Hand-over after visiting a small aircraft builder that makes survey and delivery drones to order, one customer at a time.

They need a hybrid tandem-wing VTOL drone: it rises from a clearing on battery power, then flies long distances on petrol. Their customers work in forestry and mineral survey, far from any runway. They expect to sell 40 a year, each with a different load. Price level: middle of its class.

What it must do:
- Take-off mass 100 kg, of which 45 kg is payload and fuel together.
- 450 km at 30 m/s on one filling, plus 4 minutes of hover per flight.
- Carry a delivery box of 300 x 230 x 230 mm, up to 12 kg.
- Carry the customers' gamma survey instrument: 240 x 130 x 65 mm, four M4 screws on a 220 x 90 mm pattern in its base. It measures downwards, so no sheet metal may lie beneath it. It must be changed without unloading the box.
- Stand and take off on a pad 6 m square, on hard ground or a mat.
- Travel in a van with a load space 3.5 m long, 1.2 m wide and 1.05 m high. Two people rig it with hand keys and join no wires by hand.
- A damaged wing or lift motor is replaced in the field.
- Withstand 2.5 g in flight and a 3 g landing at full mass, with some sideways drift.
- Work in rain, with water splashing from any side (IPX4).
- The crew can stop both the engine and the lift rotors by hand at the aircraft, clear of the rotors, and over a separate radio link. Neither stop may depend on the autopilot.

## Design

**What the numbers ask for**

At 100 kg the weight is 981 N. Hover needs 245 N from each of four rotors, and control needs a good reserve above that. In cruise I take drag as a tenth of weight, about 100 N. At 30 m/s that is 3 kW of thrust power, or 5 kW at the shaft with a 60 % propeller. At 0.6 kg/kWh the engine burns 3 kg, or 4 litres, an hour. The 450 km take 4.2 hours and 17 litres, so the tank holds 20.

About 2.2 m² of wing outside the fuselage gives a lift coefficient near 0.8 at 30 m/s. I design the surfaces for 45 m/s.

**Lifting and cruising with separate drives**

Tilting rotors could do both jobs. They would need a generator between engine and motors, and a tilt bearing in every thrust path. Instead, four electric rotors lift, and a 222 cm³ two-stroke twin drives a pusher propeller directly. Cruise takes 5 kW at 4,900 rpm, about 10 N m, against the engine's 18 N m.

The lift rotors are 914 mm across. Each gives 250 N at 3,700 rpm for 11 N m, and 440 N at 4,800 rpm for 19 N m. The motors are rated 14 N m, with 20 N m peak. Full lift is 1.8 times the weight. Four 22 Ah packs in series supply 220 A in hover, so 80 % of the charge lasts 4.8 minutes. A 760 mm rotor would need a fifth more power and use up that margin.

**Booms that rest on both wings**

The rotors could sit on four arms from the fuselage. Each arm root would then carry 440 N x 0.86 m = 380 N m, and all four arms would stand across the airflow. I use one boom a side, along the flow, resting on both wings about 2.06 m apart. At full lift its front seat carries about 400 N, 0.38 m from the front rotor, which makes 150 N m.

The motors hang under the booms, so lift presses each one against its seat. Two M5 screws, reached through holes in the boom's back, hold up only its weight. The front rotors, the lower pair, run about 0.26 m above the ground.

**Wings that come off**

A 5.1 m span has to come apart for the van. Each panel slides onto a 25 mm main joiner and a 16 mm incidence joiner. I estimate root moments of 250 N m in front and 445 N m behind. The front joiner, with a 2 mm wall, has a section modulus of 770 mm³ and sees 325 MPa. The rear one, with 2.5 mm, has 906 mm³ and sees 490 MPa. Aluminium 7075 would be at its yield point in the rear, so both main joiners are hardened 42CrMo4. They are not drilled; a lock screw in each panel bears on them.

In the panels, bought carbon tubes of 30 x 25.4 mm take over, and flat 7075 blades carry on towards the tips.

Blind-mate connectors at wing roots and front boom seats close every circuit as the parts slide together. Rigging takes sixteen screws and two hex keys. The rear boom shoe has long holes that take up 3 mm each way.

**Skins for forty aircraft a year**

Each aircraft has 31 formed skins, over 1,200 a year. Carbon laminate would be lighter and stiffer, but every skin would be laid up and cured by hand. I choose polycarbonate sheet formed in female tools and routed: 1.8 mm on the fuselage, 1.5 mm on the booms and 1.2 mm on the wings. This costs mass, and petrol can craze polycarbonate, so the tank's bay is drained and the tank is filled and vented outside.

Forming wants open halves with draft, so the fuselage and booms split along their middle and the wings along the chord plane. Frames, ribs and floors are laser-cut plywood, apart from a printed frame in the nose tip. Ribs that hold hinges or servos are aluminium. Pieces that fit one curved skin to another are printed in PA12, which needs no tool.

**Room for two kinds of load**

The delivery bay lies under the main hatch, ahead of the tank. The instrument goes in from below on a PA12 belly tray, so the box stays where it is. The rotomoulded HDPE tank lies above it, slides forward and lifts out through the hatch.

The lift packs stand over the front wing to balance the engine. I estimate the neutral point at x = 1,535 mm and the centre of mass at 1,560 mm dry and 1,570 mm with a full tank. The load must keep it behind 1,650 mm, so a box alone in the front bay may weigh about 14 kg. More has to be shared with the rear bay.

**Three points on the ground**

A ventral fin is needed for the rudder, so it also serves as the third leg. In a 3 g landing each front leg takes 1 kN at a lever of 0.31 m. Its 78 x 10 mm section then sees about 240 MPa. The plate that joins the legs, also 10 mm thick, sees 270 MPa at its screw holes. At 8 mm they would see about 370 and 420 MPa. Both are 7075-T6, which yields near 500 MPa. The legs' bend starts 63 mm from the centre, just clear of their screws.

The fin's carbon post takes about 1.07 kN, 0.23 m behind the keel. With a 2 mm wall that would be 530 MPa if the post worked alone. Its wall is 4 mm, which makes it 360 MPa; I estimate 310 MPa with the fin's help.

**Control surfaces**

The largest surface, an aileron of 0.044 m², sees at most 55 N at 45 m/s. At half its chord that is 1.5 N m. The servos are rated 3 N m and peak at 6. Horn and servo arm are both 28 mm long, so torque and angle pass one to one. Each surface's servo comes out through a cover in the skin.

**Power, stops and lines**

Each lift motor has its own 150 A fuse, 16 mm² pair and controller, for a 125 A peak. The controllers' fins stand out of the boom in the front rotor's inflow. A button on the nose and a separate cut-off receiver each break the ignition and the lift contactor's coil directly. Leads run in two looms along the left side. The fuel hose passes a cock on its way to the carburettor.

**Building and servicing**

Frames and floors are tenoned together outside, then bonded into the left shells with the joiners; the right shells close over them. Fins, legs, tank, electrics and engine follow. Wings, booms and lift motors come last before the hatches, and come off again in reverse. A motor's leads unplug at its controller.

**Check against the brief**

- 45 kg payload and fuel: missed. The dry budget is 55 kg, and I add up about 63.5 kg, which leaves 36.5 kg. With a full tank that is 21.5 kg of payload. The polycarbonate skins are the main cause. They must become carbon laminate, laid by hand; whether that saves 8.5 kg has to be worked out.
- 450 km at 30 m/s: 540 km calculated; to be tested.
- 4 minutes of hover: 4.8 calculated; to be tested.
- Box: to be tested. Its size fits with little to spare: cables at the bay's front corner leave about 310 mm of length. The box would cover the rear slots of straps that ran along it, so its two straps run across it, through gaps in the bearers below. The 12 kg rests on the estimated balance. With carbon skins the front bay's limit falls with the dry mass, from 14 kg to 12. That leaves nothing over the 12 kg, so the balance must be worked out again.
- Instrument: met. The narrowest openings are 272 mm long and 154 mm wide, with 76 mm of height.
- Pad: met, 5.10 m span.
- Van: the fuselage fits, at 3.15 m long, 0.99 m wide over the joiners and 0.93 m high. How the wing panels, up to 2.35 m long, and the booms pack round it is to be tested.
- Rigging and wing replacement: met, with sixteen screws, two hex keys and connectors that mate by themselves.
- Lift motor replacement: to be tested. A rear motor's leads must be drawn 0.95 m through the closed boom, and plugs that pass the grommet's 11.6 mm bore have yet to be chosen.
- 2.5 g: to be tested. The joiners have margin, but I estimate 3.7 MPa in wing skins that buckle at 4.2. Aircraft practice asks for 1.5 times the load, which would put 5.6 MPa in these. Carbon skins are stiffer and draw more stress, so they must be sized afresh for that load.
- 3 g landing: to be tested. The legs and their plate hold when level, and at 270 MPa the plate leaves room for drift. But the fin's post, even with its thicker wall, and any drift remain open: the tube's bending strength must come from its maker, and the side loads on legs and post still have to be calculated.
- IPX4: to be tested. The hatches have seals and lips, but servo arms pass through open slots. Water can reach the servos there, so they are sealed ones, to IP67. The connectors at wing roots and booms lie at open seams too, with no sealing specified; they must become sealed types.
- Stops: met. The button is over half a metre from the nearest rotor disc. Carbon skins would screen the cut-off receiver in the nose, so its antenna stands outside, under the nose.
- Price: not costed. The sum must include the handwork on carbon skins.

Other weak spots remain. The dry centre of mass lies only 25 mm ahead of the neutral point; both are estimates, and need a full calculation before the first flight. The boom seats rise an estimated 25 mm in hover, and the flight control must be designed for that spring. The propeller tips clear the ground by 76 mm, which rules out long grass. With four rotors, losing one in hover means losing the aircraft. A second rotor, motor and controller at each boom end would add over 9 kg, which the payload cannot spare. The manual must therefore keep everyone at least as far from the hovering aircraft as the greatest height at which it hovers. Whether the buyer takes the remaining risk is still to be asked.

Not yet in the model that follows:
- Before release: carbon skins, and sealed connectors at wing roots and booms.

design.py (build123d, millimetres) builds the pieces and their assembly, and ends with product, the parts list, where each made piece names the folder of its shop programs. Part 1 of 4:

FILE: design.py
"""Tandem-wing VTOL drone, 100 kg class: four underslung lift rotors and a two-stroke pusher.

x runs forward from the firewall, y to the left wing, z up from the floor.
Handed pieces are drawn for the left side (side = 1) and mirrored for the right (side = -1).
"""

import math
from bisect import bisect
from collections import defaultdict
from functools import cache
from itertools import pairwise
from typing import NamedTuple

from build123d import *


ALLOY, SPAR_ALLOY, JOINER_STEEL = "aluminium 6061-T6", "aluminium 7075-T6", "alloy steel 42CrMo4"

# ---------------------------------------------------------------- Shells
FUSELAGE_WALL, BOOM_WALL, SKIN_WALL, FAIRING_WALL, FIN_WALL = 1.8, 1.5, 1.2, 1.5, 1.4
BOND = 0.18  # glue line between shells, and round what is bonded into them
SEAM = 0.6  # gap at hatches, wing roots and saddles
EDGE = 0.7  # half the thickness of a trailing edge
LAND = 0.15  # half the width of the straight land where two half shells meet
TRIM_R, BAY_R = 12, 2.5  # inside corners of routed openings, in the fuselage and in the skins
# Glass strips lie inside the seams of fuselage and booms: bonded into the left shells, they locate the right ones and lap them
SEAM_STRIP, BOOM_STRIP, STRIP_THICK, STRIP_FLAT = 25, 18, 0.5, 1.8  # widths, thickness, and the flats by which a frame clears them
STRIPS = {"Tail keel strip": (10, 266), "Middle keel strip": (340, 1556), "Nose keel strip": (1836, 2740),
          "Tail spine strip": (10, 392), "Middle spine strip": (1129, 1643), "Nose spine strip": (2631, 2740)}  # from x to x
EDGE_BEAD = 4  # depth of the bead of foaming epoxy that laps both skins in a wing's leading edge

# Fuselage rows: x, half width, bottom, top, fullness above and below the widest line
NOSE_X = 2826
FUSELAGE = [
    (-20, 76, 396, 548, 2.0, 2.0), (300, 105, 381, 586, 2.1, 2.3), (700, 142, 368, 633, 2.2, 2.8), (1100, 171, 362, 676, 2.3, 3.2),
    (1500, 190, 361, 707, 2.3, 3.2), (1900, 198, 363, 723, 2.3, 3.2), (2200, 195, 367, 712, 2.3, 3.2), (2450, 177, 373, 671, 2.2, 3.0),
    (2620, 146, 387, 619, 2.1, 2.7), (2730, 103, 409, 565, 2.1, 2.4), (2795, 55, 441, 517, 2.0, 2.2), (NOSE_X, 0, 478, 478, 2.0, 2.0),
]
WIDEST = 0.46  # of a section's height
SEAM_DRAFT = 1.5  # degrees, where two half shells meet
SHELL_JOINT = 1500  # the fuselage is joined on a frame here, so that each half fits the router
THRUST_Z = 472  # the engine's axis

# Fin rows, in a frame that follows the deck or the keel: height, leading edge, trailing edge, half thickness
FIN_RAKE, FIN_FOOT = 6.3, 550
FIN = [
    (-30, 900, 22, 40), (-6, 850, 42, 29), (8, 770, 52, 22), (35, 620, 60, 17), (80, 490, 60, 15), (140, 395, 56, 13),
    (200, 325, 46, 11), (270, 245, 24, 9), (325, 175, 0, 7), (360, 105, -14, 5), (379, 30, -21, 2.2), (384, -8, -23, 0.9),
]
KEEL_Z = 400
VENTRAL = [(-5, 900, 57, 36), (30, 790, 46, 31), (60, 680, 36, 27), (100, 584, 24, 24), (160, 476, 6, 21), (225, 366, -13, 18), (290, 268, -33, 15), (400, 125, -66, 11)]


class Hatch(NamedTuple):
    name: str
    sill: float  # top of the coaming
    corners: tuple  # seen from the side: x, z, radius
    rail: tuple  # from x to x
    coaming: tuple  # from frame to frame
    width: float  # of the rail
    tongue_x: float


MAIN_HATCH = Hatch("Main", 567, ((1652, 800, 0), (1652, 664, 40), (1742, 568, 30), (2598, 568, 20), (2622, 598, 20), (2622, 800, 0)), (1765, 2585), (1506, 2640), 20, 2520)
REAR_HATCH = Hatch("Rear", 577, ((434, 800, 0), (470, 578, 14), (1120, 578, 30), (1120, 800, 0)), (488, 1088), (446, 1130), 26, 1040)
SEAL_FREE, SEAL_FITTED = 3, 2.2
HATCH_SCREW = (510, 65)  # x and y on the rear hatch
TEE_NUT, SMALL_TEE_NUT = 5.5, 4.2  # barrels of M4 and M3
LIP = (16, 1.5, 3.5)  # rubber strip under a hatch's end: width, from depth to depth under the outside
LATCH_X, LATCH_Z, KEEPER_Z, LATCH_PITCH = 1762, 536, 584, 12


# ---------------------------------------------------------------- Wings and booms
class Wing(NamedTuple):
    name: str
    surface: str
    origin: tuple  # a point of the chord plane on the centre line
    incidence: float
    dihedral: float
    sweep: float  # of spar, hinge line and trailing edge, forward
    edge_x: float  # the trailing edge at the boom
    seam: float  # where the panel meets the root fairing
    passage: tuple  # in the fuselage's side, under the fairing: x, z, length, height
    flap: tuple  # elevator or aileron: its start along the spar, its length, its half thickness
    joiner_wall: float  # of the main joiner
    spar_end: float  # along the spar
    blade_end: float  # of the flat spar that carries on from the tube
    tip_rib: float  # along the spar
    web: tuple  # beside the flat spar, from y to y
    inner_webs: tuple  # beside the tube, where they keep the skins from buckling: name, and place ahead of the spar
    inner_span: tuple  # of those, along the spar
    slot: tuple  # for cables, in the ribs: length, height
    boom_face: float  # height of the boom's seat over the spar
    boom_step: float  # where the boom steps onto it, ahead of the spar
    boom_screws: tuple  # ahead of the spar
    rows: tuple  # y, leading edge, trailing edge, height above and depth below the chord plane


BOOM_Y = 1040
FRONT = Wing("Front", "elevator", (2500, 0, 479), 4.5, -2.8, 20.5, 2580, 245, (2400, 470, 290, 60), (478, 522, 10.7), 2, 1135, 1580, 1700, (1050, 1605),
             (("spar", 16.1), ("aft", -45)), (510, 1080), (26, 17), 27, -241, (-60, -159), (
    (100, 2674, 1800, 112, 49), (170, 2651, 1895, 92, 40), (245, 2636, 2020, 68, 32), (320, 2628, 2165, 50, 24), (400, 2641, 2290, 36, 21), (480, 2660, 2371, 29, 19),
    (1660, 2992, 2812, 18, 12.5), (1700, 2985, 2827, 15, 10), (1735, 2952, 2839, 10, 6.5), (1758, 2902, 2847, 4.5, 3), (1768, 2865, 2851, 1, 0.9)))
REAR = Wing("Rear", "aileron", (600, 0, 489), 3.6, 0.4, -2.0, 415, 205, (557, 493, 204, 44), (1210, 800, 8.7), 2.5, 1500, 2250, 2400, (1240, 2390),
            (("nose", 40), ("spar", -16.1), ("aft", -75)), (323, 1130), (24, 9), -30, 115, (50, -45), (
    (60, 1040, 205, 92, 52), (140, 960, 262, 70, 41), (205, 910, 315, 54, 33), (300, 845, 382, 40, 25), (420, 785, 424, 31, 20), (560, 742, 432, 28, 18),
    (2460, 535, 365, 14, 10), (2495, 522, 364, 12, 8.5), (2525, 485, 363, 8, 5.5), (2543, 425, 363, 4, 2.8), (2550, 377, 362, 1, 0.9)))

SPAR_AHEAD, SPAR_Z = 175, 4  # from the trailing edge and the chord plane
# At 100 kg and 2.5 g, or at full lift, the root moments are 250 N m in front and 445 N m behind: 325 and 490 MPa in the hardened joiners, and
# 195 and 345 MPa in the carbon tubes. The skins then bear 3.7 MPa, in curved panels 60 wide that buckle at 4.2. In hover a boom's seat rises 25.
JOINT_FIT = 0.4  # a panel slides on its joiners; its tubes are bonded while they sit on them
JOINER_BEND = 400  # rolled
JOINER_BLOCK = (22, 14, 12)  # length behind the joiner, lap on the shell above and below the passage, depth from the outside
BLADE_TONGUE, BLADE_RAMP, TONGUE_HALF = 150, 40, 12.3
BLADE_PLUG = (25.1, 1.2, 3)  # round the tongue, in the tube: diameter, wall, thickness of its closed end


class Tube(NamedTuple):
    behind: float  # the spar
    joiner: float  # diameter
    sleeve: float  # outside diameter of the tube in the wing
    reach: float  # of the joiner, past the seam


MAIN_TUBE, PIN_TUBE, PIN_WALL = Tube(0, 25, 30, 260), Tube(94, 16, 20, 110), 3
SLEEVE_RIB, SLEEVE_RIB_SLOT = 115, -124  # past the seam; its cable slot, ahead of the spar
LOCK_OUT, LOCK_OPENING = 17, 18  # the M4 lock screws at a wing's root: past the seam, the skin's opening
LOCK_COLLAR = (42, 8, 12, 22.5)  # diameter, thickness; width and top of its boss
CONNECTOR, PLUG_DEPTH, SOCKET_DEPTH, PIN_LENGTH = (50, 30), 18, 30, 10
POWER_PINS, SIGNAL_PINS = ((-18, 7), (-18, -7), (-6, 7), (-6, -7)), 13  # a pair for each motor; the middle of the signal pins
ROOT_CONNECTOR, BOOM_CONNECTOR = (-155, 5), -107  # ahead of the spar, and height
HARDPOINT, HARDPOINT_TOP = 15, 2  # thick; the rear one's land over the spar's axis
WEB_PLY, THIN_PLY, PLY, PLATE = 2, 4, 6, 3
WEB_AT = 0.45  # of the chord
SKIN_HOLES = ((1550, 0.08, 6), (700, 0.7, 5))  # in the front wing's upper skin: y, share of the chord, diameter

# Control surfaces
FLAP_CHORD, HINGE_Z, HINGE_GAP = 55, 2.2, 4.5
END_GAP, FREE_END = 0.5, 3  # a surface is located at its horn, and has this much more room at its far end
HINGE_PIN, PIN_OUT, DRIVE_PIN = (3, 24), 10, -16
HINGE_BORE = 3.1  # lets the pins tilt as the wing bends
LEVER, ROD = 28, 66  # horn and servo arm are alike, so the surface turns as the servo does
SERVO, SERVO_SHAFT, SERVO_HOLES = (40, 20, 38), 10, (48, 10)  # standard servo case: sizes, shaft from its end, hole pitches
ARM_OUT, STUD = 9.5, 6
SERVO_WINDOW = (60, 96, 24)  # through which a servo and its arm are changed: chord, span, its middle from the rib
CABLE_SLOT = 31  # ahead of the hinge
RUDDER_TOP, RUDDER_RAKE, RUDDER_LENGTH = (123, 320), 24.4, 315
RUDDER = ((90, 9.5), (47, 6.3))  # chord and half thickness at top and bottom
FLAP_RANGE, RUDDER_RANGE, THROTTLE_RANGE = 20, 25, 75
FIN_SPAR = ((210, 578), (95, 850))  # x and z of both ends
# The ventral fin is the third leg. Its carbon post runs from the skid through the keel to the aft frame, and bears 310 MPa in a level 3 g landing, before any drift
POST, POST_FOOT, POST_RAKE, POST_HOLE = (20, 12, 655), (76, 14), 32, 20.5  # diameter, bore, length; x and z; forward from upright; in the keel
POST_RIBS = {"Lower": (120, 70), "Middle": (240, 85), "Upper": (400, 30)}  # up the post, and reach behind it
POST_BOSS, KEEL_BLOCK, POST_SOCKET = (28, 35), (268, 338, 35, 5), (30, 560, 4)  # diameter, length; from x to x, half width, depth; half width, bottom, thickness
SKID = 8  # pad under the ventral fin

# Boom rows: x, half width, bottom, top, fullness above and below
BOOM = [
    (485, 0, 462, 462, 2.2, 2.2), (510, 17, 443, 484, 2.4, 2.4), (580, 27, 420, 510, 2.6, 2.8), (660, 30, 396, 521, 2.8, 3), (750, 30, 378, 507, 3, 3),
    (850, 30, 378, 498, 3, 3), (950, 30, 394, 498, 3, 3), (1130, 30, 419, 503, 3, 3), (1320, 30, 431, 511, 3, 3), (1520, 30, 432, 519, 3, 3),
    (1720, 30, 425, 523, 3, 3), (1900, 30, 417, 521, 3, 3), (2020, 30, 405, 518, 3, 3), (2135, 30, 376, 515, 3, 3), (2225, 30, 352, 512, 3, 3),
    (2335, 30, 352, 510, 3, 3), (2455, 30, 388, 507, 3, 3), (2560, 30, 408, 504, 3, 3.4), (2650, 30, 420, 499, 2.8, 4), (2730, 28, 428, 492, 2.6, 4),
    (2785, 21, 442, 482, 2.4, 3), (2808, 0, 464, 464, 2.2, 2.2),
]
MOTORS = ((2280, 344), (795, 368))  # x and z of the bosses' mouths, front and rear
BOSS = [(-6, 68), (8, 68), (30, 64), (52, 53), (70, 37), (82, 18)]  # height, radius


MOTOR_PLATE, MOTOR_SEAT = (100, 6), 5  # diameter and thickness; thickness
DRAW_PITCH, DRAW_OPENING = 40, 11  # the two screws that draw a motor up, and their holes in the boom's back
LEAD_HOLE = (39, 12, 14)  # from the motor's axis; diameter in the motor, and for the grommet
BOOM_NOSE, SADDLE_NOSE, SHOE_OPENING = 3, 36, 14  # where boom and saddle end, ahead of the spar
SHOE_SLIDE, CAGED_NUT = 3, (26, 16, 6)  # long holes in the rear shoe take up this much each way between the wings
FRONT_SHOE, REAR_SHOE = (-400, -22, 4), (-92, 108, 6)  # from the spar, and thickness
BOOM_WEB = (885, 2190)
ESC, ESC_HOLES, ESC_AT = (120, 54, 22), (100, 30), ((2075, 460), (1850, 470))  # both lie over the front rotor's disc
ESC_FINS = (84, 44, 14, 21)  # upright in the rotor's inflow, they shed 125 W at 70 K: length, width, height, number
ESC_WINDOW, ESC_SCREW_Y = (190, 58, 6), 26.5  # in the boom's left side, with room for the plugs: length, height, radius; where the heads bear

# ---------------------------------------------------------------- Lift units and engine
MOTOR_D, MOTOR_HEIGHT, MOTOR_HUB = 150, 50, 68  # the hub's face from the mounting face
MOTOR_CIRCLE, ROTOR_CIRCLE, PILOT = 60, 31, 10  # four M6, four M4
STATOR_SLOTS, MAGNETS, MOTOR_BEARING = 36, 42, (17, 35, 10)  # 6003
ROTOR_HUB, ROTOR_SEAT = (50, 18), 80  # diameter and thickness; the length that is faced
# Blade rows: radius, leading edge, chord, height above, depth below, slope of the chord, half thickness of the edges, rise
# A rotor lifts 250 N at 3700 rpm and 11 N m, and 440 N at 4800 rpm and 19 N m. Its blades rise, so that their pull offsets the lift's bending
ROTOR_BLADE = [
    (0, 25, 50, 0, 0, 0, 12, 0), (10, 24, 48, 0, 0, 0, 12, 0), (22, 21, 42, 0, 0, 0, 10, 0), (50, 17, 35, 4, 4, 0.1, 3, 0), (95, 30, 66, 6.5, 2.5, 0.3, 1, 4.5),
    (160, 42, 99, 7, 1.2, 0.31, 0.8, 10.5), (220, 39, 92, 6, 1, 0.26, 0.8, 11.5), (310, 30, 71, 4.6, 0.8, 0.2, 0.7, 12.5), (400, 21, 49, 3, 0.7, 0.16, 0.7, 13.5),
    (445, 15, 38, 2.2, 0.6, 0.14, 0.7, 14), (457, 8, 27, 1.4, 0.6, 0.14, 0.7, 14),
]
ROTOR_POSE = {(0, 1): 115, (0, -1): -65, (1, 1): 125, (1, -1): 55}
PROPELLER_HUB, PROPELLER_CIRCLE, PROPELLER_POSE = (62, 28), 30, -45  # six M5
# It gives 100 N at 30 m/s and 4900 rpm, and 190 N at 45 m/s and 7000 rpm
PROPELLER_BLADE = [
    (0, 33, 66, 0, 0, 0, 18, 0), (10, 32, 64, 0, 0, 0, 18, 0), (25, 29, 58, 0, 0, 0, 16, 0), (60, 23, 47, 3.5, 3, 0.14, 6, 0), (105, 25, 53, 6, 3, 0.36, 1.4, -0.5),
    (170, 27, 59, 5.2, 1.6, 0.38, 0.9, 0), (250, 24, 54, 4, 1.1, 0.29, 0.8, 0), (330, 16, 39, 2.8, 0.8, 0.22, 0.8, 0), (380, 8, 26, 2, 0.7, 0.19, 0.8, 0), (396, 2, 17, 1.4, 0.6, 0.19, 0.8, 0),
]
SPINNER = (66, 92)
FIREWALL_D, MOUNT_PITCH, ISOLATOR, STANDOFF = 155, 70, (25, 15), (14, 18)
FIREWALL_SCREWS = ((22, 60), (-22, 60), (62, -15), (-62, -15))
PORT, FIREWALL_PORTS = 12, ((14, -58), (-14, -58))  # throttle and sensor leads, fuel
IGNITION_PORT, IGNITION_LEADS = 36, 5  # passes the plug caps; its two leads from the middle
ENGINE_X = -(PLATE + ISOLATOR[1] + STANDOFF[1])  # its mounting face
ENGINE_FLANGE, ENGINE_HUB = 6, -164  # the propeller's face, from the mounting face
CYLINDERS = {1: -74, -1: -58}  # from the mounting face, by side
CARBURETTOR, THROTTLE_SERVO = (-62, -62), -104  # x and z; the servo's mounting face
SILENCER = (96, -72, 48)  # y, z, diameter

# ---------------------------------------------------------------- Inside the fuselage
# The wings' neutral point lies at x = 1535. With the packs in the nose the centre of mass lies at 1560 dry and at 1570 with a full tank;
# a load is shared between the front and rear bays so that it stays behind 1650
# Frames: x of the rear face, top
FRAMES = {"Fin frame": (140, 800), "Aft frame": (440, 800), "Bay frame": (1130, 800), "Tank frame": (1346, 800), "Tail joint frame": (SHELL_JOINT - PLY, 800), "Nose joint frame": (SHELL_JOINT, 800),
          "Middle frame": (1885, MAIN_HATCH.sill - PLY), "Deck frame": (2235, MAIN_HATCH.sill - PLY), "Nose frame": (2640, 800), "Tip frame": (2746, 510)}
# Floors: between two frames, underside, half width at each end
FLOORS = {"Rear floor": ("Aft frame", "Bay frame", 404, 78, 115), "Payload floor": ("Tank frame", "Middle frame", 384, 112, 112), "Tank floor": ("Tank frame", "Middle frame", 462, 140, 140),
          "Cargo floor": ("Middle frame", "Deck frame", 404, 150, 148), "Avionics deck": ("Deck frame", "Tip frame", 496, 175, 84)}
FRAME_RING, TENON, TENON_Y, TAIL_FRAME, DAMPING = 22, 30, 45, 9, 4
SPAR_FRAME_X, SPAR_FRAME_RING = 648, 34  # takes the rear joiner's blocks, as the front leg frame takes the front one's
BEARER_Y, BAY_WALL_Y = 65, 108
CARGO_STRAP, CARGO_STRAPS = 300, {"Rear floor": ((890, 0),)}  # between its slots; x and y of each
BOX_STRAP, BOX_STRAPS = 240, (2008, 2108)  # across the front bay: between its slots; x of each, between the floor's openings
BELLY_X, BELLY_WALL, BELLY_SCREWS, BELLY_BOSS = 1696, 2, (110, 92), 7  # the tray for a sensor; pitch and y of its six screws, and their grip
BELLY_INSERTS = (220, 90)  # four M4 for the sensor
BELLY = ((324, 383, 90), (324, 372, 42), (272, 367, 0))  # its window, in steps that the router reaches: length, top, from y outward
TANK, TANK_X, TANK_R, TANK_WALL, FILLER = (500, 300, 150), 1620, 25, 3, (190, 70, 44)  # 20 litres; the stopper's x, y and diameter
TANK_BEADS, TANK_ROOM = (180, 30, 5), 8  # pitch, radius, depth; to the frames, as it swells
DRAINS = ((1250, 1420, 1870), 22, 8)  # they drain and air the tank's bay: x of each pair, y, diameter
STRAP = (25, 1.5)
BATTERY, BATTERY_X, BATTERY_STRAP_Y = (61, 206, 91), 2464, 65
DECK_Z = FLOORS["Avionics deck"][2] + THIN_PLY
POWER_OPENING, NOSE_OPENING, ANTENNA_OPENING = (2274, -40, 28, 52), (2617, 80, 26, 20), (2715, -52, 14, 14)  # for cables, in the deck: x, y, length, width
BOARD, BOARD_AT, BOARD_HOLES, BOARD_SPACER = (90, 150, 1.6), (2290, 78), (78, 69), 6  # six holes, at these pitches
BOARD_PLUGS = {"left front": (-37, 50), "left rear": (-37, 29), "rudder": (-37, 14), "throttle": (-37, -14), "right rear": (-37, -29), "right front": (-37, -50),
               "stop": (-20, 69), "cut-off": (2, 69), "backup": (22, 69), "ignition": (-22, -69), "cargo": (-3, -69), "belly": (17, -69),
               "autopilot": (36, 35), "sensor": (38, -14), "packs": (38, -31), "contactor": (38, -46), "fuel": (38, -58), "battery": (4, 0)}
# Boxed units: sizes, where they stand, and on what
UNITS = {"Autopilot": ((94, 44, 22), (2696, 0), "Damping pad"), "Data radio": ((70, 46, 18), (2686, 52), "Avionics deck"), "Cut-off receiver": ((44, 30, 14), (2675, -52), "Avionics deck"),
         "Airspeed sensor": ((26, 18, 12), (2617, -80), "Avionics deck"), "Avionics battery": ((34, 106, 24), (2617, 0), "Avionics deck"),
         "Fuse box": ((88, 70, 34), (2290, -40), "Avionics deck"), "Contactor": ((50, 56, 55), (2300, -115), "Avionics deck"), "Arming plug": ((50, 36, 30), (2385, -128), "Avionics deck"),
         "Converter": ((74, 40, 26), (2380, 125), "Avionics deck"), "Cargo socket": ((20, 24, 14), (2220, 40), "Cargo floor"), "Belly socket": ((24, 20, 14), (1640, 92), "Payload floor"),
         "Ignition module": ((76, 50, 26), (500, 0), "Rear floor")}

# ---------------------------------------------------------------- Legs and fittings
LEG_X, LEG, LEG_TOP, LEG_SLOPE, LEG_KNEE, LEG_BEND = 2425, (78, 10), 380, 55, 110, 85  # width and thickness; the bend's inside radius is 8.5 thicknesses
LEG_BOLTS, KEEL, LEG_GAP = ((-26, 41), (0, 41), (26, 41), (-13, 56), (13, 56)), 30, 32  # the belly between the legs and their ends, from the centre
LEG_PLATE, LEG_FRAME_TOP, FOOT = (90, 144, 10), 432, 2
PITOT_AT, PITOT_LENGTH = (2752, 543), 58
ANTENNAS = {"Satellite antenna": (1218, 56, 17), "Heading antenna": (1580, 72, 14)}  # x, diameter, height
ROD_ANTENNAS, VENT_X = {"Rod antenna": (950, 172), "Cut-off antenna": (2660, 205)}, 845  # x, and z of the tip; where the tank's vent hose hangs out
LEAD_OFFSET = 7  # fittings on the centre seam have their hole in the left shell
# In the left side, outside the rotors' discs: x, z, diameter and height of the head, depth of the barrel
FITTINGS = {"Stop button": (2672, 434, 26, 12, 32), "Key switch": (2708, 440, 24, 5, 32), "Filling coupling": (1290, 545, 26, 6, 30), "Fuel cock": (1190, 545, 26, 10, 30)}
FITTING_BARREL, FITTING_HOLE = 16, 16.5


# ---------------------------------------------------------------- Lofted bodies
def blend(rows, at):
    """The row at `at`, on curves through the rows that never overshoot. Between two rows that lie far apart the curves are straight."""
    steps = [b[0] - a[0] for a, b in zip(rows, rows[1:])]
    k = min(max(bisect([r[0] for r in rows], at) - 1, 0), len(steps) - 1)

    def rate(i, c):
        return (rows[i + 1][c] - rows[i][c]) / steps[i]

    def slope(i, c):
        if i in (0, len(steps)):
            return rate(min(i, len(steps) - 1), c)
        p, q, g, h = rate(i - 1, c), rate(i, c), steps[i - 1], steps[i]
        if max(g / h, h / g) > 8:
            return p if g > h else q
        return 3 * (g + h) / ((2 * h + g) / p + (h + 2 * g) / q) if p * q > 0 else 0

    t, h = (at - rows[k][0]) / steps[k], steps[k]
    return [(1 + 2 * t) * (1 - t) ** 2 * rows[k][c] + t * t * (3 - 2 * t) * rows[k + 1][c] + t * (1 - t) * h * ((1 - t) * slope(k, c) - t * slope(k + 1, c)) for c in range(1, len(rows[0]))]


def spaced(a, b, count):
    return [a + (b - a) * k / count for k in range(count + 1)]


def sunk(surface, s, u, wall):
    """The point (s, u) of a surface, moved in by the wall along its normal."""
    if not wall:
        return surface(s, u)
    e = 1e-4
    return surface(s, u) - (surface(s, u + e) - surface(s, u - e)).cross(surface(s + e, u) - surface(s - e, u)).normalized() * wall


def station(x, ends):
    """x as an angle that runs from one rounded end to the other."""
    return math.acos(1 - 2 * (x - ends[0]) / (ends[1] - ends[0]))


def hull(rows, ends, wall, count, start=None):
    """A body along x through rounded sections, closing at both ends; with a wall, the room inside it. From `start` on, if given."""
    table = [(station(r[0], ends), *r[1:]) for r in rows]

    def surface(s, u):
        half, low, high, above, below = blend(table, s)
        c, n = math.cos(u), math.sin(u)
        power, mid = above if n > 0 else below, low + WIDEST * (high - low)
        r = (abs(c) ** power + abs(n) ** power) ** (-1 / power)
        height = (high - mid if n > 0 else mid - low) - math.tan(math.radians(SEAM_DRAFT)) * half * abs(c) * n ** 8
        return Vector(ends[0] + (ends[1] - ends[0]) * (1 - math.cos(s)) / 2, half * r * c, mid + height * r * n)

    stations = spaced(0.025 if start is None else station(start, ends), math.pi - 0.02, count)
    angles = spaced(-math.pi / 2, math.pi / 2, 18)
    wires = []
    for s in stations:
        left = [sunk(surface, s, u, wall) for u in angles]
        if s in (stations[0], stations[-1]):
            left = [Vector(left[5].X, p.Y, p.Z) for p in left]
        left[0].Y = left[-1].Y = 0
        right = [Vector(p.X, -p.Y, p.Z) for p in left[::-1]]
        wires.append(Wire([Edge.make_spline(half, parameters=angles) for half in (left, right)]))
    return Solid.make_loft(wires)


def thickness(c):
    """Four-digit aerofoil: the share of the greatest height at the share c of the chord."""
    return 10 * (0.2969 * math.sqrt(c) - 0.126 * c - 0.3516 * c ** 2 + 0.2843 * c ** 3 - 0.1036 * c ** 4)


def foil_section(rows, y, wall, flat):
    """The aerofoil at y, or the room inside it; None where the skins leave no room."""
    sides = []
    for way in (1, -1):
        def surface(s, u):
            lead, trail, *heights = blend(rows, way * s)
            return Vector(lead + (trail - lead) * u * u, way * s, way * (heights[way < 0] * thickness(u * u) + EDGE * u * u))

        def clear(u):
            return way * sunk(surface, way * y, u, -wall).Z > LAND

        if not (clear(0.4) and clear(0.7)):
            return None
        span = []
        for end in (0.001, 1):
            inside, outside = 0.55, end
            for _ in range(20):
                u = (inside + outside) / 2
                inside, outside = (u, outside) if clear(u) else (inside, u)
            span.append(inside)
        points = [sunk(surface, way * y, u, -wall) for u in spaced(*span, 18)]
        sides.append(points)
    if flat:
        level = sum(p.Y for side in sides for p in side) / sum(map(len, sides))
        sides = [[Vector(p.X, level, p.Z) for p in side] for side in sides]
    upper, lower = sides
    return Wire([Edge.make_spline(upper, parameters=list(range(19))), Edge.make_line(upper[-1], lower[-1]),
                 Edge.make_spline(lower[::-1], parameters=list(range(19))), Edge.make_line(lower[0], upper[0])])


def foil(rows, runs, wall):
    """A wing or fin along y, or the room inside it: one loft for each run of stations."""
    stations = [y for y in dict.fromkeys(y for run in runs for y in run) if foil_section(rows, y, wall, False)]
    wires = {y: foil_section(rows, y, wall, y in (stations[0], stations[-1])) for y in stations}
    faces = [Face(wires[stations[0]]), Face(wires[stations[-1]])]
    for run in runs:
        faces += Shell.make_loft([wires[y] for y in run if y in wires]).faces()
    return Solid(Shell(faces)).fix()


@cache
def fuselage_body(wall=0):
    return hull(FUSELAGE, (-NOSE_X, NOSE_X), wall, 40, start=-15)


def fuselage_room():
    return fuselage_body(FUSELAGE_WALL + BOND)


def fuselage_row(x):
    ends = (-NOSE_X, NOSE_X)
    return blend([(station(r[0], ends), *r[1:]) for r in FUSELAGE], station(x, ends))


def flank(x, z):
    """The point of the fuselage's left side at x and z."""
    half, low, high, above, below = fuselage_row(x)
    mid = low + WIDEST * (high - low)
    power, end = (above, high) if z > mid else (below, low)
    return Vector(x, half * (1 - ((z - mid) / (end - mid)) ** power) ** (1 / power), z)


@cache
def boom_body(wall=0):
    return hull(BOOM, (BOOM[0][0], BOOM[-1][0]), wall, 64)


@cache
def boss_body(wall=0):
    """The dome over a lift motor, about z, with its mouth at z = 0."""
    def surface(s, u):
        radius, = blend(BOSS, s)
        return Vector(radius * math.cos(u), radius * math.sin(u), s)

    outline = [sunk(surface, s, 0, wall) for s in spaced(BOSS[0][0], BOSS[-1][0], 11)]
    with BuildPart() as boss:
        with BuildSketch(Plane.XZ):
            with BuildLine():
                Spline([(p.X, p.Z) for p in outline])
                Polyline((outline[-1].X, outline[-1].Z), (0, outline[-1].Z), (0, outline[0].Z), (outline[0].X, outline[0].Z))
            make_face()
        revolve(axis=Axis.Z)
    return boss.part.rotate(Axis.Z, -90)


@cache
def wing_body(wing, wall=0):
    """Root fairing and panel as one body, in the wing's own frame: the chord plane is z = 0."""
    root, inner, outer, tip = (wing.rows[k][0] for k in (0, 5, 6, -1))
    return foil(wing.rows, [spaced(root + wall, inner, 24), spaced(inner, outer, 16), [outer + (tip - outer) * math.sin(a) for a in spaced(0, 1.44, 16)] + [tip]], wall)


@cache
def fin_body(wall=0):
    rows = [(*r, r[3]) for r in FIN]
    knee, tip = FIN[5][0], FIN[-1][0]
    runs = [spaced(FIN[0][0] + wall, knee, 28), [knee + (tip - knee) * math.sin(a) for a in spaced(0, 1.46, 22)] + [tip]]
    return Pos(Z=FIN_FOOT) * Rot(Y=-FIN_RAKE) * Rot(X=90) * foil(rows, runs, wall)


@cache
def ventral_body(wall=0):
    rows = [(*r, r[3]) for r in VENTRAL]
    return Pos(Z=KEEL_Z) * Rot(X=-90) * foil(rows, [spaced(VENTRAL[0][0] + wall, KEEL_Z + wall, 26)], wall)


def blade_stations(rows):
    return [rows[0][0] + (rows[-1][0] - rows[0][0]) * math.sin(a) / math.sin(1.45) for a in spaced(0, 1.45, 30)]


def blade(rows):
    """A propeller blade along y, leading edge toward +x, thrust toward +z."""
    def share(u):
        return u * (0.15 + 0.85 * u)

    wires = []
    for r in blade_stations(rows):
        lead, chord, above, below, slope, edge, rise = blend(rows, r)
        upper, lower = ([Vector(x := lead - chord * share(u), r, rise + slope * x + way * (h * thickness(share(u)) + edge)) for u in spaced(0, 1, 10)] for way, h in ((1, above), (-1, below)))
        wires.append(Wire([Edge.make_spline(upper, parameters=list(range(11))), Edge.make_line(upper[-1], lower[-1]),
                           Edge.make_spline(lower[::-1], parameters=list(range(11))), Edge.make_line(lower[0], upper[0])]))
    return Solid.make_loft(wires)


# ---------------------------------------------------------------- Frames of reference
ON = (Align.CENTER, Align.CENTER, Align.MIN)
UNDER = (Align.CENTER, Align.CENTER, Align.MAX)
UPRIGHT = Rot(X=90)  # stands a plate across y
ACROSS = Location(Plane.YZ)  # stands a plate across x


def at(place, x=0, y=0, z=0):
    return (place * Pos(x, y, z)).position


def way(place, x=0, y=0, z=0):
    return (at(place, x, y, z) - place.position).normalized()


def sided(v, side):
    v = Vector(v)
    return Vector(v.X, side * v.Y, v.Z)


def wing_frame(wing):
    return Pos(wing.origin) * Rot(X=wing.dihedral) * Rot(Y=-wing.incidence) * Pos(X=-wing.origin[0])


def spar_x(wing, y, behind=0):
    return wing.edge_x + (SPAR_AHEAD - behind) / math.cos(math.radians(wing.sweep)) + (y - BOOM_Y) * math.tan(math.radians(wing.sweep))


def spar_frame(wing):
    """In the wing's frame: y runs out along the spar's axis."""
    return Pos(spar_x(wing, 0), 0, SPAR_Z) * Rot(Z=-wing.sweep)


def root_frame(wing, tube):
    """In the wing's frame: where a tube's axis crosses the root seam."""
    return Pos(spar_x(wing, wing.seam, tube.behind), wing.seam, SPAR_Z) * Rot(Z=-wing.sweep)


def connector_frame(wing):
    """In the wing's frame: the faces of the root connector, with z toward the fuselage along the spar."""
    return Pos(spar_x(wing, wing.seam) + ROOT_CONNECTOR[0], wing.seam, ROOT_CONNECTOR[1]) * Rot(Z=-wing.sweep) * Rot(X=90)


def hinge_frame(wing):
    """In the wing's frame: y runs along the hinge from the servo rib, and the lever hangs toward -z."""
    return spar_frame(wing) * Pos(FLAP_CHORD - SPAR_AHEAD, wing.flap[0], HINGE_Z - SPAR_Z)


def boom_frame(wing):
    """Upright, on the spar's axis where the boom crosses it, along the wing's chord."""
    spar = wing_frame(wing) * spar_frame(wing)
    along = way(spar, y=1)
    return Pos(spar.position + along * ((BOOM_Y - spar.position.Y) / along.Y)) * Rot(Y=-wing.incidence)


def rudder_frame():
    return Pos(RUDDER_TOP[0], 0, RUDDER_TOP[1]) * Rot(Y=RUDDER_RAKE) * Rot(X=-90)


def post_frame():
    """At the foot of the ventral fin's post: z runs up it."""
    return Pos(POST_FOOT[0], 0, POST_FOOT[1]) * Rot(Y=POST_RAKE)


def flank_frame(x, z):
    """On the fuselage's side: z out of the skin, x up along it."""
    up = (flank(x, z + 1) - flank(x, z - 1)).normalized()
    return Location(Plane(flank(x, z), x_dir=up, z_dir=up.cross(flank(x + 1, z) - flank(x - 1, z))))


def line_frame(a, b):
    """For a web that stands across y = 0 from a to b (x, z): x runs along it, z is its normal."""
    along = Vector(b[0] - a[0], 0, b[1] - a[1])
    return Location(Plane((a[0], 0, a[1]), x_dir=along, z_dir=along.cross(Vector(0, 1, 0)))), along.length


# ---------------------------------------------------------------- Common features
class Bore(NamedTuple):
    at: Vector  # its mouth
    along: Vector
    d: float
    depth: float
    tapped: bool = False


def bore(place, d, depth, tapped=False):
    """A hole that goes in at a place, against its z."""
    return Bore(place.position, way(place, z=-1), d, depth, tapped)


def drill(bores):
    return [Solid.make_cylinder(b.d / 2, b.depth, Plane(b.at, z_dir=b.along)) for b in bores]


def block(x0=-4000, x1=4000, y0=-4000, y1=4000, z0=-4000, z1=4000):
    return Solid.make_box(x1 - x0, y1 - y0, z1 - z0, Plane((x0, y0, z0)))


def rod(a, b, d):
    return Solid.make_cylinder(d / 2, (Vector(b) - Vector(a)).length, Plane(a, z_dir=Vector(b) - Vector(a)))


def through(sketch, plane):
    """A cut that goes right through, square to a plane."""
    return [Solid.extrude(plane.offset(-1200) * face, plane.z_dir * 2400) for face in sketch.faces()]


def inside(room, place, x0=-3000, x1=3000, y0=-3000, y1=3000, level=0):
    """The outline that a room leaves for a plate at a place, taken on the plate's smaller face at `level`."""
    window = place * Pos((x0 + x1) / 2, (y0 + y1) / 2, level) * Face.make_rect(x1 - x0, y1 - y0)
    return Pos(Z=-level) * place.inverse() * max((window & room).faces(), key=lambda f: f.area)


def handed(piece, side):
    return piece if side > 0 else mirror(piece, Plane.XZ)


# ---------------------------------------------------------------- Fuselage shells and hatches
def root_cut(blank, fuselage, plane, outward=1):
    """What is cut from a skin, square to a plane, so that it stands on the fuselage. The skin reaches out along the plane's y, or against it."""
    foot = plane.to_local_coords(blank & max(fuselage.faces(), key=lambda face: face.bounding_box().max.Y))
    steps = [pair for edge in foot.edges() for pair in pairwise(edge.positions(spaced(0, 1, 150)))]
    first, last = min(a.X for a, _ in steps) + 0.3, max(a.X for a, _ in steps) - 0.3
    line = []
    for x in (first + (last - first) * (1 - math.cos(angle)) / 2 for angle in spaced(0, math.pi, 36)):
        reach = max(outward * (a.Y + (b.Y - a.Y) * (x - a.X) / (b.X - a.X)) for a, b in steps if (a.X - x) * (b.X - x) < 0)
        line.append(Vector(x, outward * (reach + BOND / 2)))
    ends = [line[0] + (line[0] - line[3]).normalized() * 40, line[-1] + (line[-1] - line[-4]).normalized() * 40]
    deep = outward * (min(outward * p.Y for p in ends) - 120)
    with BuildSketch() as cut:
        with BuildLine():
            Spline(ends[0], *line[1:-1], ends[1])
            Polyline(ends[0], (first - 200, ends[0].Y), (first - 200, deep), (last + 200, deep), (last + 200, ends[1].Y), ends[1])
        make_face()
    return cut.sketch


def hatch_outline(hatch, grow):
    with BuildSketch() as outline:
        Polygon(*[c[:2] for c in hatch.corners], align=None)
        for x, z, radius in hatch.corners:
            if radius:
                fillet(outline.vertices().sort_by_distance((x, z))[0], radius)
        offset(amount=grow, kind=Kind.INTERSECTION)
    return outline.sketch


def flap_cuts(place, length):
    """The bay of a control surface, in the plane of its hinge frame."""
    with BuildSketch() as bay:
        with Locations(place * Pos(HINGE_GAP - 100, (length + END_GAP) / 2)):
            RectangleRounded(200, length + END_GAP + PLATE, BAY_R)
    return bay.sketch


def arm_slot(place):
    with BuildSketch() as slot:
        with Locations(place * Pos(ROD, ARM_OUT + PLATE / 2)):
            SlotOverall(34, 7)
    return slot.sketch


def servo_window(place, grow=0):
    chord, span, inboard = SERVO_WINDOW
    with BuildSketch() as window:
        with Locations(place * Pos(ROD + SERVO[0] / 2 - SERVO_SHAFT, -inboard)):
            RectangleRounded(chord + 2 * grow, span + 2 * grow, 8 + grow)
    return window.sketch


def rudder_plan():
    """The rudder's hinge frame, seen from the side."""
    return Pos(*RUDDER_TOP) * Rot(Z=-RUDDER_RAKE) * Rot(X=180)


def leg_window():
    with BuildSketch() as window:
        with Locations((LEG_X, LEG_TOP - 25)):
            RectangleRounded(LEG[0] + 8, 60, TRIM_R)
    return window.sketch


def belly_window(length, top, grow=0):
    with BuildSketch() as window:
        with Locations((BELLY_X, top - 25)):
            RectangleRounded(length + 2 * grow, 50 + 2 * grow, TRIM_R + grow)
    return window.sketch


def belly_steps(grow=0):
    return [through(belly_window(length, top, grow), Plane.XZ)[0] & block(y0=y - grow if y else 0) for length, top, y in BELLY]


def wing_passage(wing):
    with BuildSketch() as passage:
        with Locations(wing.passage[:2]):
            RectangleRounded(*wing.passage[2:], 18)
    return passage.sketch


@cache
def half_shell(x0, x1):
    """A length of the fuselage's left side, as formed."""
    with BuildPart() as shell:
        add(fuselage_body())
        add(fuselage_body(FUSELAGE_WALL), mode=Mode.SUBTRACT)
        add(block(x0 + BOND / 2, x1 - BOND / 2, BOND / 2), mode=Mode.INTERSECT)
    return shell.part


def nose_blank():
    return half_shell(SHELL_JOINT, 2 * SHELL_JOINT)


def tail_blank():
    return half_shell(0, SHELL_JOINT)


def latch_bores(z):
    return [bore(flank_frame(LATCH_X, z) * Pos(0, y, 1), 3.4, 5) for y in (-LATCH_PITCH / 2, LATCH_PITCH / 2)]


def antenna_bore(name):
    x = ANTENNAS[name][0]
    return bore(Pos(x, LEAD_OFFSET, fuselage_row(x)[2] + 1), 6, 6)


def belly_bore(x, y, d):
    return Bore(Vector(x, y, fuselage_row(x)[1] - 1), Vector(0, 0, 1), d, 6)


def fitting_place(name):
    return flank_frame(*FITTINGS[name][:2])


def shell_bores(side):
    """Holes for drains, leads and fittings, all along the fuselage."""
    drains = [belly_bore(x, *DRAINS[1:]) for x in DRAINS[0]]
    leads = [antenna_bore(name) for name in ANTENNAS] + [belly_bore(x, LEAD_OFFSET, 6) for x in (*(spot[0] for spot in ROD_ANTENNAS.values()), VENT_X)]
    return drains + (leads + [bore(fitting_place(name) * Pos(Z=2), FITTING_HOLE, 8) for name in FITTINGS] if side > 0 else [])


def nose_bores(side):
    pitot = Bore(Vector(PITOT_AT[0] + 20, LEAD_OFFSET - 2, PITOT_AT[1]), Vector(-1, 0, 0), 5, 28)
    return latch_bores(LATCH_Z) + [b for b in shell_bores(side) if b.at.X > SHELL_JOINT] + ([pitot] if side > 0 else [])


def post_at_keel():
    """How far up the post it passes the keel."""
    return (fuselage_row(sum(KEEL_BLOCK[:2]) / 2)[1] - POST_FOOT[1]) / math.cos(math.radians(POST_RAKE))


def tail_bores(side):
    rudder_lead = bore(rudder_frame() * Pos(ROD + SERVO_SHAFT, -80) * Rot(X=-90), 8, 45)
    post = bore(post_frame() * Pos(Z=post_at_keel() - 12) * Rot(X=180), POST_HOLE, 28)
    return [rudder_lead, post] + [b for b in shell_bores(side) if b.at.X < SHELL_JOINT]


def make_nose_shell(side):
    cuts = through(hatch_outline(MAIN_HATCH, SEAM / 2), Plane.XZ) + through(wing_passage(FRONT), Plane.XZ) + [solid & block(y0=KEEL) for solid in through(leg_window(), Plane.XZ)]
    steps = belly_steps()
    with BuildPart() as shell:
        add(nose_blank())
        for cut in steps:
            add(cut, mode=Mode.SUBTRACT)
        add(cuts + drill(nose_bores(side)), mode=Mode.SUBTRACT)
    return handed(shell.part, side)


def make_tail_shell(side):
    cuts = through(hatch_outline(REAR_HATCH, SEAM / 2), Plane.XZ) + through(wing_passage(REAR), Plane.XZ)
    with BuildPart() as shell:
        add(tail_blank())
        add(cuts + drill(tail_bores(side)), mode=Mode.SUBTRACT)
    return handed(shell.part, side)


def make_seam_strip(name):
    reach = block(*STRIPS[name], -SEAM_STRIP / 2, SEAM_STRIP / 2, **{"z0" if "spine" in name else "z1": THRUST_Z})
    with BuildPart() as strip:
        add(reach)
        add(fuselage_room(), mode=Mode.INTERSECT)
        add(fuselage_body(FUSELAGE_WALL + BOND + STRIP_THICK), mode=Mode.SUBTRACT)
        add(drill(tail_bores(1) + nose_bores(1)), mode=Mode.SUBTRACT)
    return strip.part


@cache
def fin_blank(ventral):
    body = ventral_body if ventral else fin_body
    with BuildPart() as skin:
        add(body())
        add(body(FIN_WALL), mode=Mode.SUBTRACT)
        add(block(y0=BOND / 2, z0=SKID), mode=Mode.INTERSECT)
    return skin.part


@cache
def fin_root(ventral):
    return root_cut(fin_blank(ventral), fuselage_body(), Plane.XZ, -1 if ventral else 1)


def fin_cuts(ventral, side):
    if ventral:
        return [flap_cuts(rudder_plan(), RUDDER_LENGTH)] + ([servo_window(rudder_plan())] if side > 0 else [])
    return [hatch_outline(REAR_HATCH, SEAM / 2)]


def make_fin_skin(ventral, side):
    cuts = [through(cut, Plane.XZ) for cut in (fin_root(ventral), *fin_cuts(ventral, side))]
    with BuildPart() as skin:
        add(fin_blank(ventral))
        for cut in cuts:
            add(cut, mode=Mode.SUBTRACT)
    return handed(skin.part, side)


def wing_half(wing, upper, wall, **span):
    """The upper or lower skin of a stretch of wing, as formed."""
    with BuildPart() as skin:
        add(wing_body(wing))
        add(block(**span, **({"z0": BOND / 2} if upper else {"z1": -BOND / 2})), mode=Mode.INTERSECT)
        add(wing_body(wing, wall), mode=Mode.SUBTRACT)
    return skin.part


@cache
def fairing_blank(wing, upper):
    return wing_half(wing, upper, FAIRING_WALL, y1=wing.seam - SEAM / 2)


@cache
def fairing_root(wing, upper):
    return root_cut(fairing_blank(wing, upper), wing_frame(wing).inverse() * fuselage_body(), Plane.XY)


def make_fairing(wing, upper, side):
    cut = through(fairing_root(wing, upper), Plane.XY)
    with BuildPart() as fairing:
        add(fairing_blank(wing, upper))
        add(cut, mode=Mode.SUBTRACT)
    return handed(fairing.part, side)


def keeper_bores():
    return [b._replace(at=sided(b.at, side), along=sided(b.along, side)) for side in (1, -1) for b in latch_bores(KEEPER_Z)]


def make_main_hatch():
    outline = through(hatch_outline(MAIN_HATCH, -SEAM / 2), Plane.XZ)
    with BuildPart() as hatch:
        add(fuselage_body())
        add(outline, mode=Mode.INTERSECT)
        add(fuselage_body(FUSELAGE_WALL), mode=Mode.SUBTRACT)
        add(drill(keeper_bores()), mode=Mode.SUBTRACT)
    return hatch.part


def rear_hatch_bores():
    return [bore(Pos(*HATCH_SCREW, REAR_HATCH.sill + 26), 9, 22)]


@cache
def rear_hatch_blank():
    """The deck with the fin's long root on it."""
    with BuildPart() as shell:
        add(fuselage_body())
        add(fin_body())
        for room in (fuselage_body(FUSELAGE_WALL), fin_body(FUSELAGE_WALL)):
            add(room, mode=Mode.SUBTRACT)
        add(block(y0=BOND / 2), mode=Mode.INTERSECT)
    return shell.part


def make_rear_hatch(side):
    outline = through(hatch_outline(REAR_HATCH, -SEAM / 2), Plane.XZ)
    with BuildPart() as hatch:
        add(rear_hatch_blank())
        add(outline, mode=Mode.INTERSECT)
        add(drill(rear_hatch_bores()), mode=Mode.SUBTRACT)
    return handed(hatch.part, side)


def rail_outline(hatch, span, top, width, inset=0):
    """A strip that follows the fuselage's left side at the height `top`."""
    whole = inside(fuselage_room(), Pos(Z=top), span[0] - 1, span[1] + 1, -100)
    with BuildSketch() as strip:
        add(Pos(Y=-inset) * whole)
        add(Pos(Y=-inset - width) * whole, mode=Mode.SUBTRACT)
        with Locations((sum(span) / 2, 150)):
            Rectangle(span[1] - span[0], 280, mode=Mode.INTERSECT)
    return strip.sketch


def tongue_place(hatch):
    return Pos(hatch.tongue_x, flank(hatch.tongue_x, hatch.sill + 6).Y - 15, hatch.sill)


def make_coaming(hatch):
    strip = rail_outline(hatch, hatch.coaming, hatch.sill, hatch.width + 4)
    with BuildPart() as coaming:
        with BuildSketch():
            add(strip)
            with Locations(tongue_place(hatch).position.to_tuple()[:2]):
                with Locations((-14, 0)):
                    Rectangle(49, PLY, mode=Mode.SUBTRACT)
            if hatch is REAR_HATCH:
                with Locations(HATCH_SCREW):
                    Circle(TEE_NUT / 2, mode=Mode.SUBTRACT)
        extrude(amount=PLY / 2, both=True)
    return coaming.part


def make_hatch_rail(hatch):
    strip = rail_outline(hatch, hatch.rail, hatch.sill + SEAL_FITTED + THIN_PLY, hatch.width)
    with BuildPart() as rail:
        with BuildSketch():
            add(strip)
            with Locations(tongue_place(hatch).position.to_tuple()[:2]):
                Rectangle(20.2, PLATE + 0.2, mode=Mode.SUBTRACT)
            if hatch is REAR_HATCH:
                with Locations(HATCH_SCREW):
                    Circle(2.25, mode=Mode.SUBTRACT)
        extrude(amount=THIN_PLY / 2, both=True)
    return rail.part


def make_hatch_seal(hatch):
    strip = rail_outline(hatch, (hatch.rail[0] + 40, hatch.rail[1]), hatch.sill + SEAL_FITTED + THIN_PLY, 7, 1)
    with BuildPart() as seal:
        extrude(strip, amount=SEAL_FREE / 2, both=True)
    return seal.part


def make_hatch_tongue():
    """Hooks under the coaming, so that a hatch can only swing up about its front edge."""
    top = SEAL_FITTED + THIN_PLY
    with BuildPart() as tongue:
        with BuildSketch():
            Polygon((-10, top), (-10, -PLY), (8, -PLY - 11), (15, -PLY - 11), (15, -PLY - 8), (10, -PLY - 0.5), (10, top), align=None)
        extrude(amount=PLATE / 2, both=True)
    return tongue.part


def make_backing_plate():
    with BuildPart() as plate:
        with BuildSketch():
            RectangleRounded(10, LATCH_PITCH + 12, 2)
            with GridLocations(0, LATCH_PITCH, 1, 2):
                Circle(1.5, mode=Mode.SUBTRACT)
        extrude(amount=PLATE / 2, both=True)
    return plate.part


# ---------------------------------------------------------------- Frames and floors
def frame_outline(x, top=800, bottom=0, wall=0, thick=PLY):
    """Against the shells, with flats that clear the seam strips; or, with a wall, so far inside them."""
    level = thick / 2 if x > 1850 else -thick / 2
    low, high = fuselage_row(x + thick / 2 + level)[1:3]
    flat = FUSELAGE_WALL + BOND + STRIP_FLAT if x else 0
    return inside(fuselage_body(wall) if wall else fuselage_room(), Pos(X=x + thick / 2) * ACROSS, y0=max(bottom, low + flat - 0.01), y1=min(top, high - flat + 0.01), level=level)


def floor_ends(name):
    rear, front, *_ = FLOORS[name]
    return FRAMES[rear][0] + PLY, FRAMES[front][0]


def floor_half(name, x):
    (x0, x1), (rear, front) = floor_ends(name), FLOORS[name][3:]
    return rear + (front - rear) * (x - x0) / (x1 - x0)


def floor_top(name):
    return FLOORS[name][2] + THIN_PLY


def make_frame(name):
    x, top = FRAMES[name]
    outline, opening = frame_outline(x, top), frame_outline(x, wall=FRAME_RING)
    ending = [floor for floor in FLOORS if name in FLOORS[floor][:2]]
    passing = [floor for floor in FLOORS if floor_ends(floor)[0] < x < floor_ends(floor)[1]]
    with BuildSketch() as window:
        add(opening)
        for floor in passing:  # it lies on a cross bar
            with Locations((0, FLOORS[floor][2])):
                Rectangle(2 * floor_half(floor, x) + 2, 40, align=(Align.CENTER, Align.MIN))
                Rectangle(500, 18, align=(Align.CENTER, Align.MAX), mode=Mode.SUBTRACT)
        for floor in ending:
            with Locations((0, FLOORS[floor][2] + THIN_PLY / 2)):
                Rectangle(500, 24, mode=Mode.SUBTRACT)
        if "Tank floor" in passing or name == "Middle frame":  # the tank slides through
            with Locations((0, floor_top("Tank floor"))):
                Rectangle(TANK[1] + 2 * TANK_ROOM, 40, align=(Align.CENTER, Align.MIN))
                RectangleRounded(TANK[1] + 2 * TANK_ROOM, TANK[2] + TANK_ROOM, TANK_R + TANK_ROOM, align=(Align.CENTER, Align.MIN))
        if "Tank floor" in passing:
            with Locations((0, FLOORS["Tank floor"][2])):
                Rectangle(STRAP[0] + 4, 6)
    with BuildPart() as frame:
        with BuildSketch():
            add(outline)
            add([f for f in window.faces() if f.area > 600], mode=Mode.SUBTRACT)
            for floor in ending:
                with Locations([(side * TENON_Y, FLOORS[floor][2] + THIN_PLY / 2) for side in (1, -1)]):
                    Rectangle(TENON + 0.2, THIN_PLY + 0.3, mode=Mode.SUBTRACT)
        extrude(amount=PLY / 2, both=True)
    return frame.part


def make_tip_frame():
    """Where the nose is too steep for a plate's square edge: its rim follows the shells."""
    x, top = FRAMES["Tip frame"]
    room, deck = frame_place("Tip frame").inverse() * fuselage_room(), FLOORS["Avionics deck"][2]
    opening = frame_outline(x, deck - 10, wall=FRAME_RING - 8)
    with BuildPart() as frame:
        add(block(y1=top, z0=-PLY / 2, z1=PLY / 2))
        add(room, mode=Mode.INTERSECT)
        with BuildSketch():
            add(opening)
            with Locations([(side * TENON_Y, deck + THIN_PLY / 2) for side in (1, -1)]):
                Rectangle(TENON + 0.3, THIN_PLY + 0.3)
        extrude(amount=PLY, both=True, mode=Mode.SUBTRACT)
    return frame.part


def block_notches(wing, x):
    """Where a frame takes a wing's joiner blocks."""
    (_, lap, depth), (_, z, _, height) = JOINER_BLOCK, wing.passage
    core = frame_outline(x, wall=depth + BOND)
    with BuildSketch() as notches:
        with Locations((0, z)):
            Rectangle(500, height + 2 * (lap + BOND))
        add(core, mode=Mode.SUBTRACT)
    return notches.sketch


def make_spar_frame():
    """Stands on the rear floor, and leads the rear wing's lift into the shells."""
    outline = frame_outline(SPAR_FRAME_X, REAR_HATCH.sill - PLY, floor_top("Rear floor"))
    opening, notches = frame_outline(SPAR_FRAME_X, bottom=floor_top("Rear floor") + 14, wall=SPAR_FRAME_RING), block_notches(REAR, SPAR_FRAME_X)
    with BuildPart() as frame:
        with BuildSketch():
            add(outline)
            add([opening, notches], mode=Mode.SUBTRACT)
        extrude(amount=PLY / 2, both=True)
    return frame.part


def tank_z():
    return floor_top("Tank floor") + TANK[2] / 2


def board_screws():
    return [Pos(*BOARD_AT) * spot for spot in GridLocations(*BOARD_HOLES, 2, 3).local_locations]

def make_floor(name):
    (x0, x1), (rear_half, front_half) = floor_ends(name), FLOORS[name][3:]
    with BuildPart() as floor:
        with BuildSketch():
            Polygon((x0, -rear_half), (x1, -front_half), (x1, front_half), (x0, rear_half), align=None)
            with Locations([(x, side * TENON_Y) for x in (x0, x1) for side in (1, -1)]):
                Rectangle(2 * PLY, TENON)
            for spot in CARGO_STRAPS.get(name, ()):
                with Locations(spot):
                    with GridLocations(CARGO_STRAP + 5, 0, 2, 1):
                        Rectangle(5, STRAP[0] + 2, mode=Mode.SUBTRACT)
            if name == "Tank floor":
                with Locations((TANK_X, 0)):
                    with GridLocations(TANK[0] + 5, 0, 2, 1):
                        Rectangle(5, STRAP[0] + 2, mode=Mode.SUBTRACT)
                    with GridLocations(120, 124, 4, 2):
                        RectangleRounded(92, 80, 20, mode=Mode.SUBTRACT)
            elif name == "Cargo floor":
                with Locations([(x, 0) for x in BOX_STRAPS]):
                    with GridLocations(0, BOX_STRAP + 5, 1, 2):
                        Rectangle(STRAP[0] + 2, 5, mode=Mode.SUBTRACT)
                with Locations(((x0 + x1) / 2 - 5, 0)):
                    with GridLocations(100, 0, 3, 1):
                        RectangleRounded(74, 70, 20, mode=Mode.SUBTRACT)
            elif name == "Avionics deck":
                with Locations((BATTERY_X, 0)):
                    with GridLocations(4 * BATTERY[0] + 5, 2 * BATTERY_STRAP_Y, 2, 2):
                        Rectangle(5, STRAP[0] + 2, mode=Mode.SUBTRACT)
                    with GridLocations(2 * BATTERY[0], 0, 2, 1):
                        RectangleRounded(80, 70, 20, mode=Mode.SUBTRACT)
                with Locations(BOARD_AT):
                    RectangleRounded(50, 100, 15, mode=Mode.SUBTRACT)
                with Locations(board_screws()):
                    Circle(SMALL_TEE_NUT / 2, mode=Mode.SUBTRACT)
                for x, y, *size in (POWER_OPENING, NOSE_OPENING, ANTENNA_OPENING):
                    with Locations((x, y)):
                        RectangleRounded(*size, 6, mode=Mode.SUBTRACT)
            elif name == "Payload floor":
                with Locations((BELLY_X, 0)):
                    RectangleRounded(BELLY[0][0] - 30, 2 * BELLY_SCREWS[1] - 30, 15, mode=Mode.SUBTRACT)
                    with GridLocations(BELLY_SCREWS[0], 2 * BELLY_SCREWS[1], 3, 2):
                        Circle(TEE_NUT / 2, mode=Mode.SUBTRACT)
                with Locations(((x0 + SHELL_JOINT) / 2, 0)):
                    RectangleRounded(105, 150, 30, mode=Mode.SUBTRACT)
            else:
                with Locations(CARGO_STRAPS[name][0]):
                    with GridLocations(136, 0, 2, 1):
                        RectangleRounded(112, 105, 30, mode=Mode.SUBTRACT)
                with Locations((SPAR_FRAME_X - 55, 0)):
                    RectangleRounded(80, 105, 30, mode=Mode.SUBTRACT)
        extrude(amount=THIN_PLY / 2, both=True)
    return floor.part


def make_bearer(floor):
    """Stands between a floor and the belly."""
    outline = inside(fuselage_room(), Pos(Y=BEARER_Y) * UPRIGHT, *floor_ends(floor), y1=FLOORS[floor][2], level=-THIN_PLY / 2)
    with BuildPart() as bearer:
        with BuildSketch():
            add(outline)
            if floor == "Cargo floor":  # the box's straps pass under the floor
                with Locations([(x, FLOORS[floor][2]) for x in BOX_STRAPS]):
                    Rectangle(STRAP[0] + 4, 12, mode=Mode.SUBTRACT)
        extrude(amount=THIN_PLY / 2, both=True)
    return bearer.part


def make_bay_wall():
    """Makes one beam of the payload floor and the tank floor."""
    x0, x1, z0, z1 = SHELL_JOINT + PLY, FRAMES["Middle frame"][0], floor_top("Payload floor"), FLOORS["Tank floor"][2]
    with BuildPart() as wall:
        with BuildSketch():
            with Locations(((x0 + x1) / 2, (z0 + z1) / 2)):
                Rectangle(x1 - x0, z1 - z0)
                with GridLocations(90, 0, 4, 1):
                    SlotOverall(68, 44, mode=Mode.SUBTRACT)
        extrude(amount=THIN_PLY / 2, both=True)
    return wall.part


def belly_screws():
    return [Pos(BELLY_X + i * BELLY_SCREWS[0], j * BELLY_SCREWS[1], FLOORS["Payload floor"][2]) for i in (-1, 0, 1) for j in (-1, 1)]


def belly_inserts():
    return [Pos(BELLY_X, 0, FLOORS["Payload floor"][2]) * spot for spot in GridLocations(*BELLY_INSERTS, 2, 2).local_locations]


def make_payload_tray():
    """A piece of the belly with three ribs, on which a sensor is screwed and lifted into the middle bay"""
    top, spots = FLOORS["Payload floor"][2], belly_screws()
    with BuildPart() as ribs:
        for right, left in zip(spots[::2], spots[1::2]):
            add([block(left.position.X - 2, left.position.X + 2, right.position.Y, left.position.Y, top - 40, top), *(rod(at(spot, z=-40), at(spot), 14) for spot in (right, left))])
        add([rod(at(spot, z=-40), at(spot), 11) for spot in belly_inserts()])
    stock = [handed(cut & block(y1=BELLY_SCREWS[1] + 44), side) for cut in belly_steps(-SEAM / 2) for side in (1, -1)]
    hollow = fuselage_body(BELLY_WALL) - ribs.part
    with BuildPart() as tray:
        add([*stock, ribs.part])
        add(fuselage_body(), mode=Mode.INTERSECT)
        add(hollow, mode=Mode.SUBTRACT)
        for d, z0, z1 in ((4.5, -40, 0), (8, -40, -BELLY_BOSS), (TEE_NUT + 0.5, 2.5 - BELLY_BOSS, 0)):
            add([rod(at(spot, z=z0), at(spot, z=z1), d) for spot in spots], mode=Mode.SUBTRACT)
        add(drill([bore(spot, 5, 10) for spot in belly_inserts()]), mode=Mode.SUBTRACT)
    return tray.part


def firewall_holes(screw):
    """Isolator studs, ports and screws, in the sketch being drawn."""
    with GridLocations(MOUNT_PITCH, MOUNT_PITCH, 2, 2):
        Circle(3.3, mode=Mode.SUBTRACT)
    with Locations(*FIREWALL_PORTS):
        Circle(PORT / 2, mode=Mode.SUBTRACT)
    with Locations(*FIREWALL_SCREWS):
        Circle(screw / 2, mode=Mode.SUBTRACT)


def make_tail_frame():
    outline = Pos(Y=-THRUST_Z) * frame_outline(0, thick=TAIL_FRAME)
    with BuildPart() as frame:
        with BuildSketch():
            add(outline)
            Circle(22, mode=Mode.SUBTRACT)
            firewall_holes(2.2)
        extrude(amount=TAIL_FRAME)
    return frame.part


def make_firewall():
    with BuildPart() as firewall:
        with BuildSketch():
            Circle(FIREWALL_D / 2)
            Circle(IGNITION_PORT / 2, mode=Mode.SUBTRACT)
            firewall_holes(3.2)
        extrude(amount=PLATE)
    return firewall.part


def make_fin_spar():
    place, length = line_frame(*FIN_SPAR)
    outline = inside(fin_body(FIN_WALL + BOND), place, 0, length, level=THIN_PLY / 2)
    with BuildPart() as spar:
        extrude(outline, amount=THIN_PLY / 2, both=True)
    return spar.part


def post_rod(start, end, d):
    return rod(at(post_frame(), z=start), at(post_frame(), z=end), d)


def post_rib_place(name):
    return post_frame() * Pos(Z=POST_RIBS[name][0])


def make_post_rib(name):
    outline = inside(ventral_body(FIN_WALL + BOND), post_rib_place(name), x0=-POST_RIBS[name][1], level=-THIN_PLY / 2)
    with BuildPart() as rib:
        with BuildSketch():
            add(outline)
            Circle(POST[0] / 2 + 0.1, mode=Mode.SUBTRACT)
        extrude(amount=THIN_PLY / 2, both=True)
    return rib.part


def make_keel_block():
    """Spreads the post's side load on the belly."""
    x0, x1, half, depth = KEEL_BLOCK
    boss = post_rod(post_at_keel() - POST_BOSS[1], post_at_keel() + POST_BOSS[1], POST_BOSS[0])
    with BuildPart() as keel:
        add(block(x0, x1, -half, half, z1=THRUST_Z))
        add(fuselage_body(depth), mode=Mode.SUBTRACT)
        add(boss)
        add(fuselage_room(), mode=Mode.INTERSECT)
        add(post_rod(0, POST[2], POST[0] + 2 * BOND), mode=Mode.SUBTRACT)
    return keel.part


def make_post_socket():
    """Holds the post's head, in the corner between the aft frame and the shells' crown."""
    (half, bottom, thick), face = POST_SOCKET, FRAMES["Aft frame"][0]
    with BuildPart() as socket:
        add(post_rod(POST[2] - POST_BOSS[1], POST[2] + 60, POST_BOSS[0]))
        add(block(face - thick, face, -half, half, bottom, 700))
        add(block(x0=face), mode=Mode.SUBTRACT)
        add(fuselage_room(), mode=Mode.INTERSECT)
        add(post_rod(0, POST[2], POST[0] + 2 * BOND), mode=Mode.SUBTRACT)
    return socket.part


# ---------------------------------------------------------------- Legs
def leg_frame_x(end):
    return LEG_X + end * (LEG_PLATE[0] + PLY) / 2
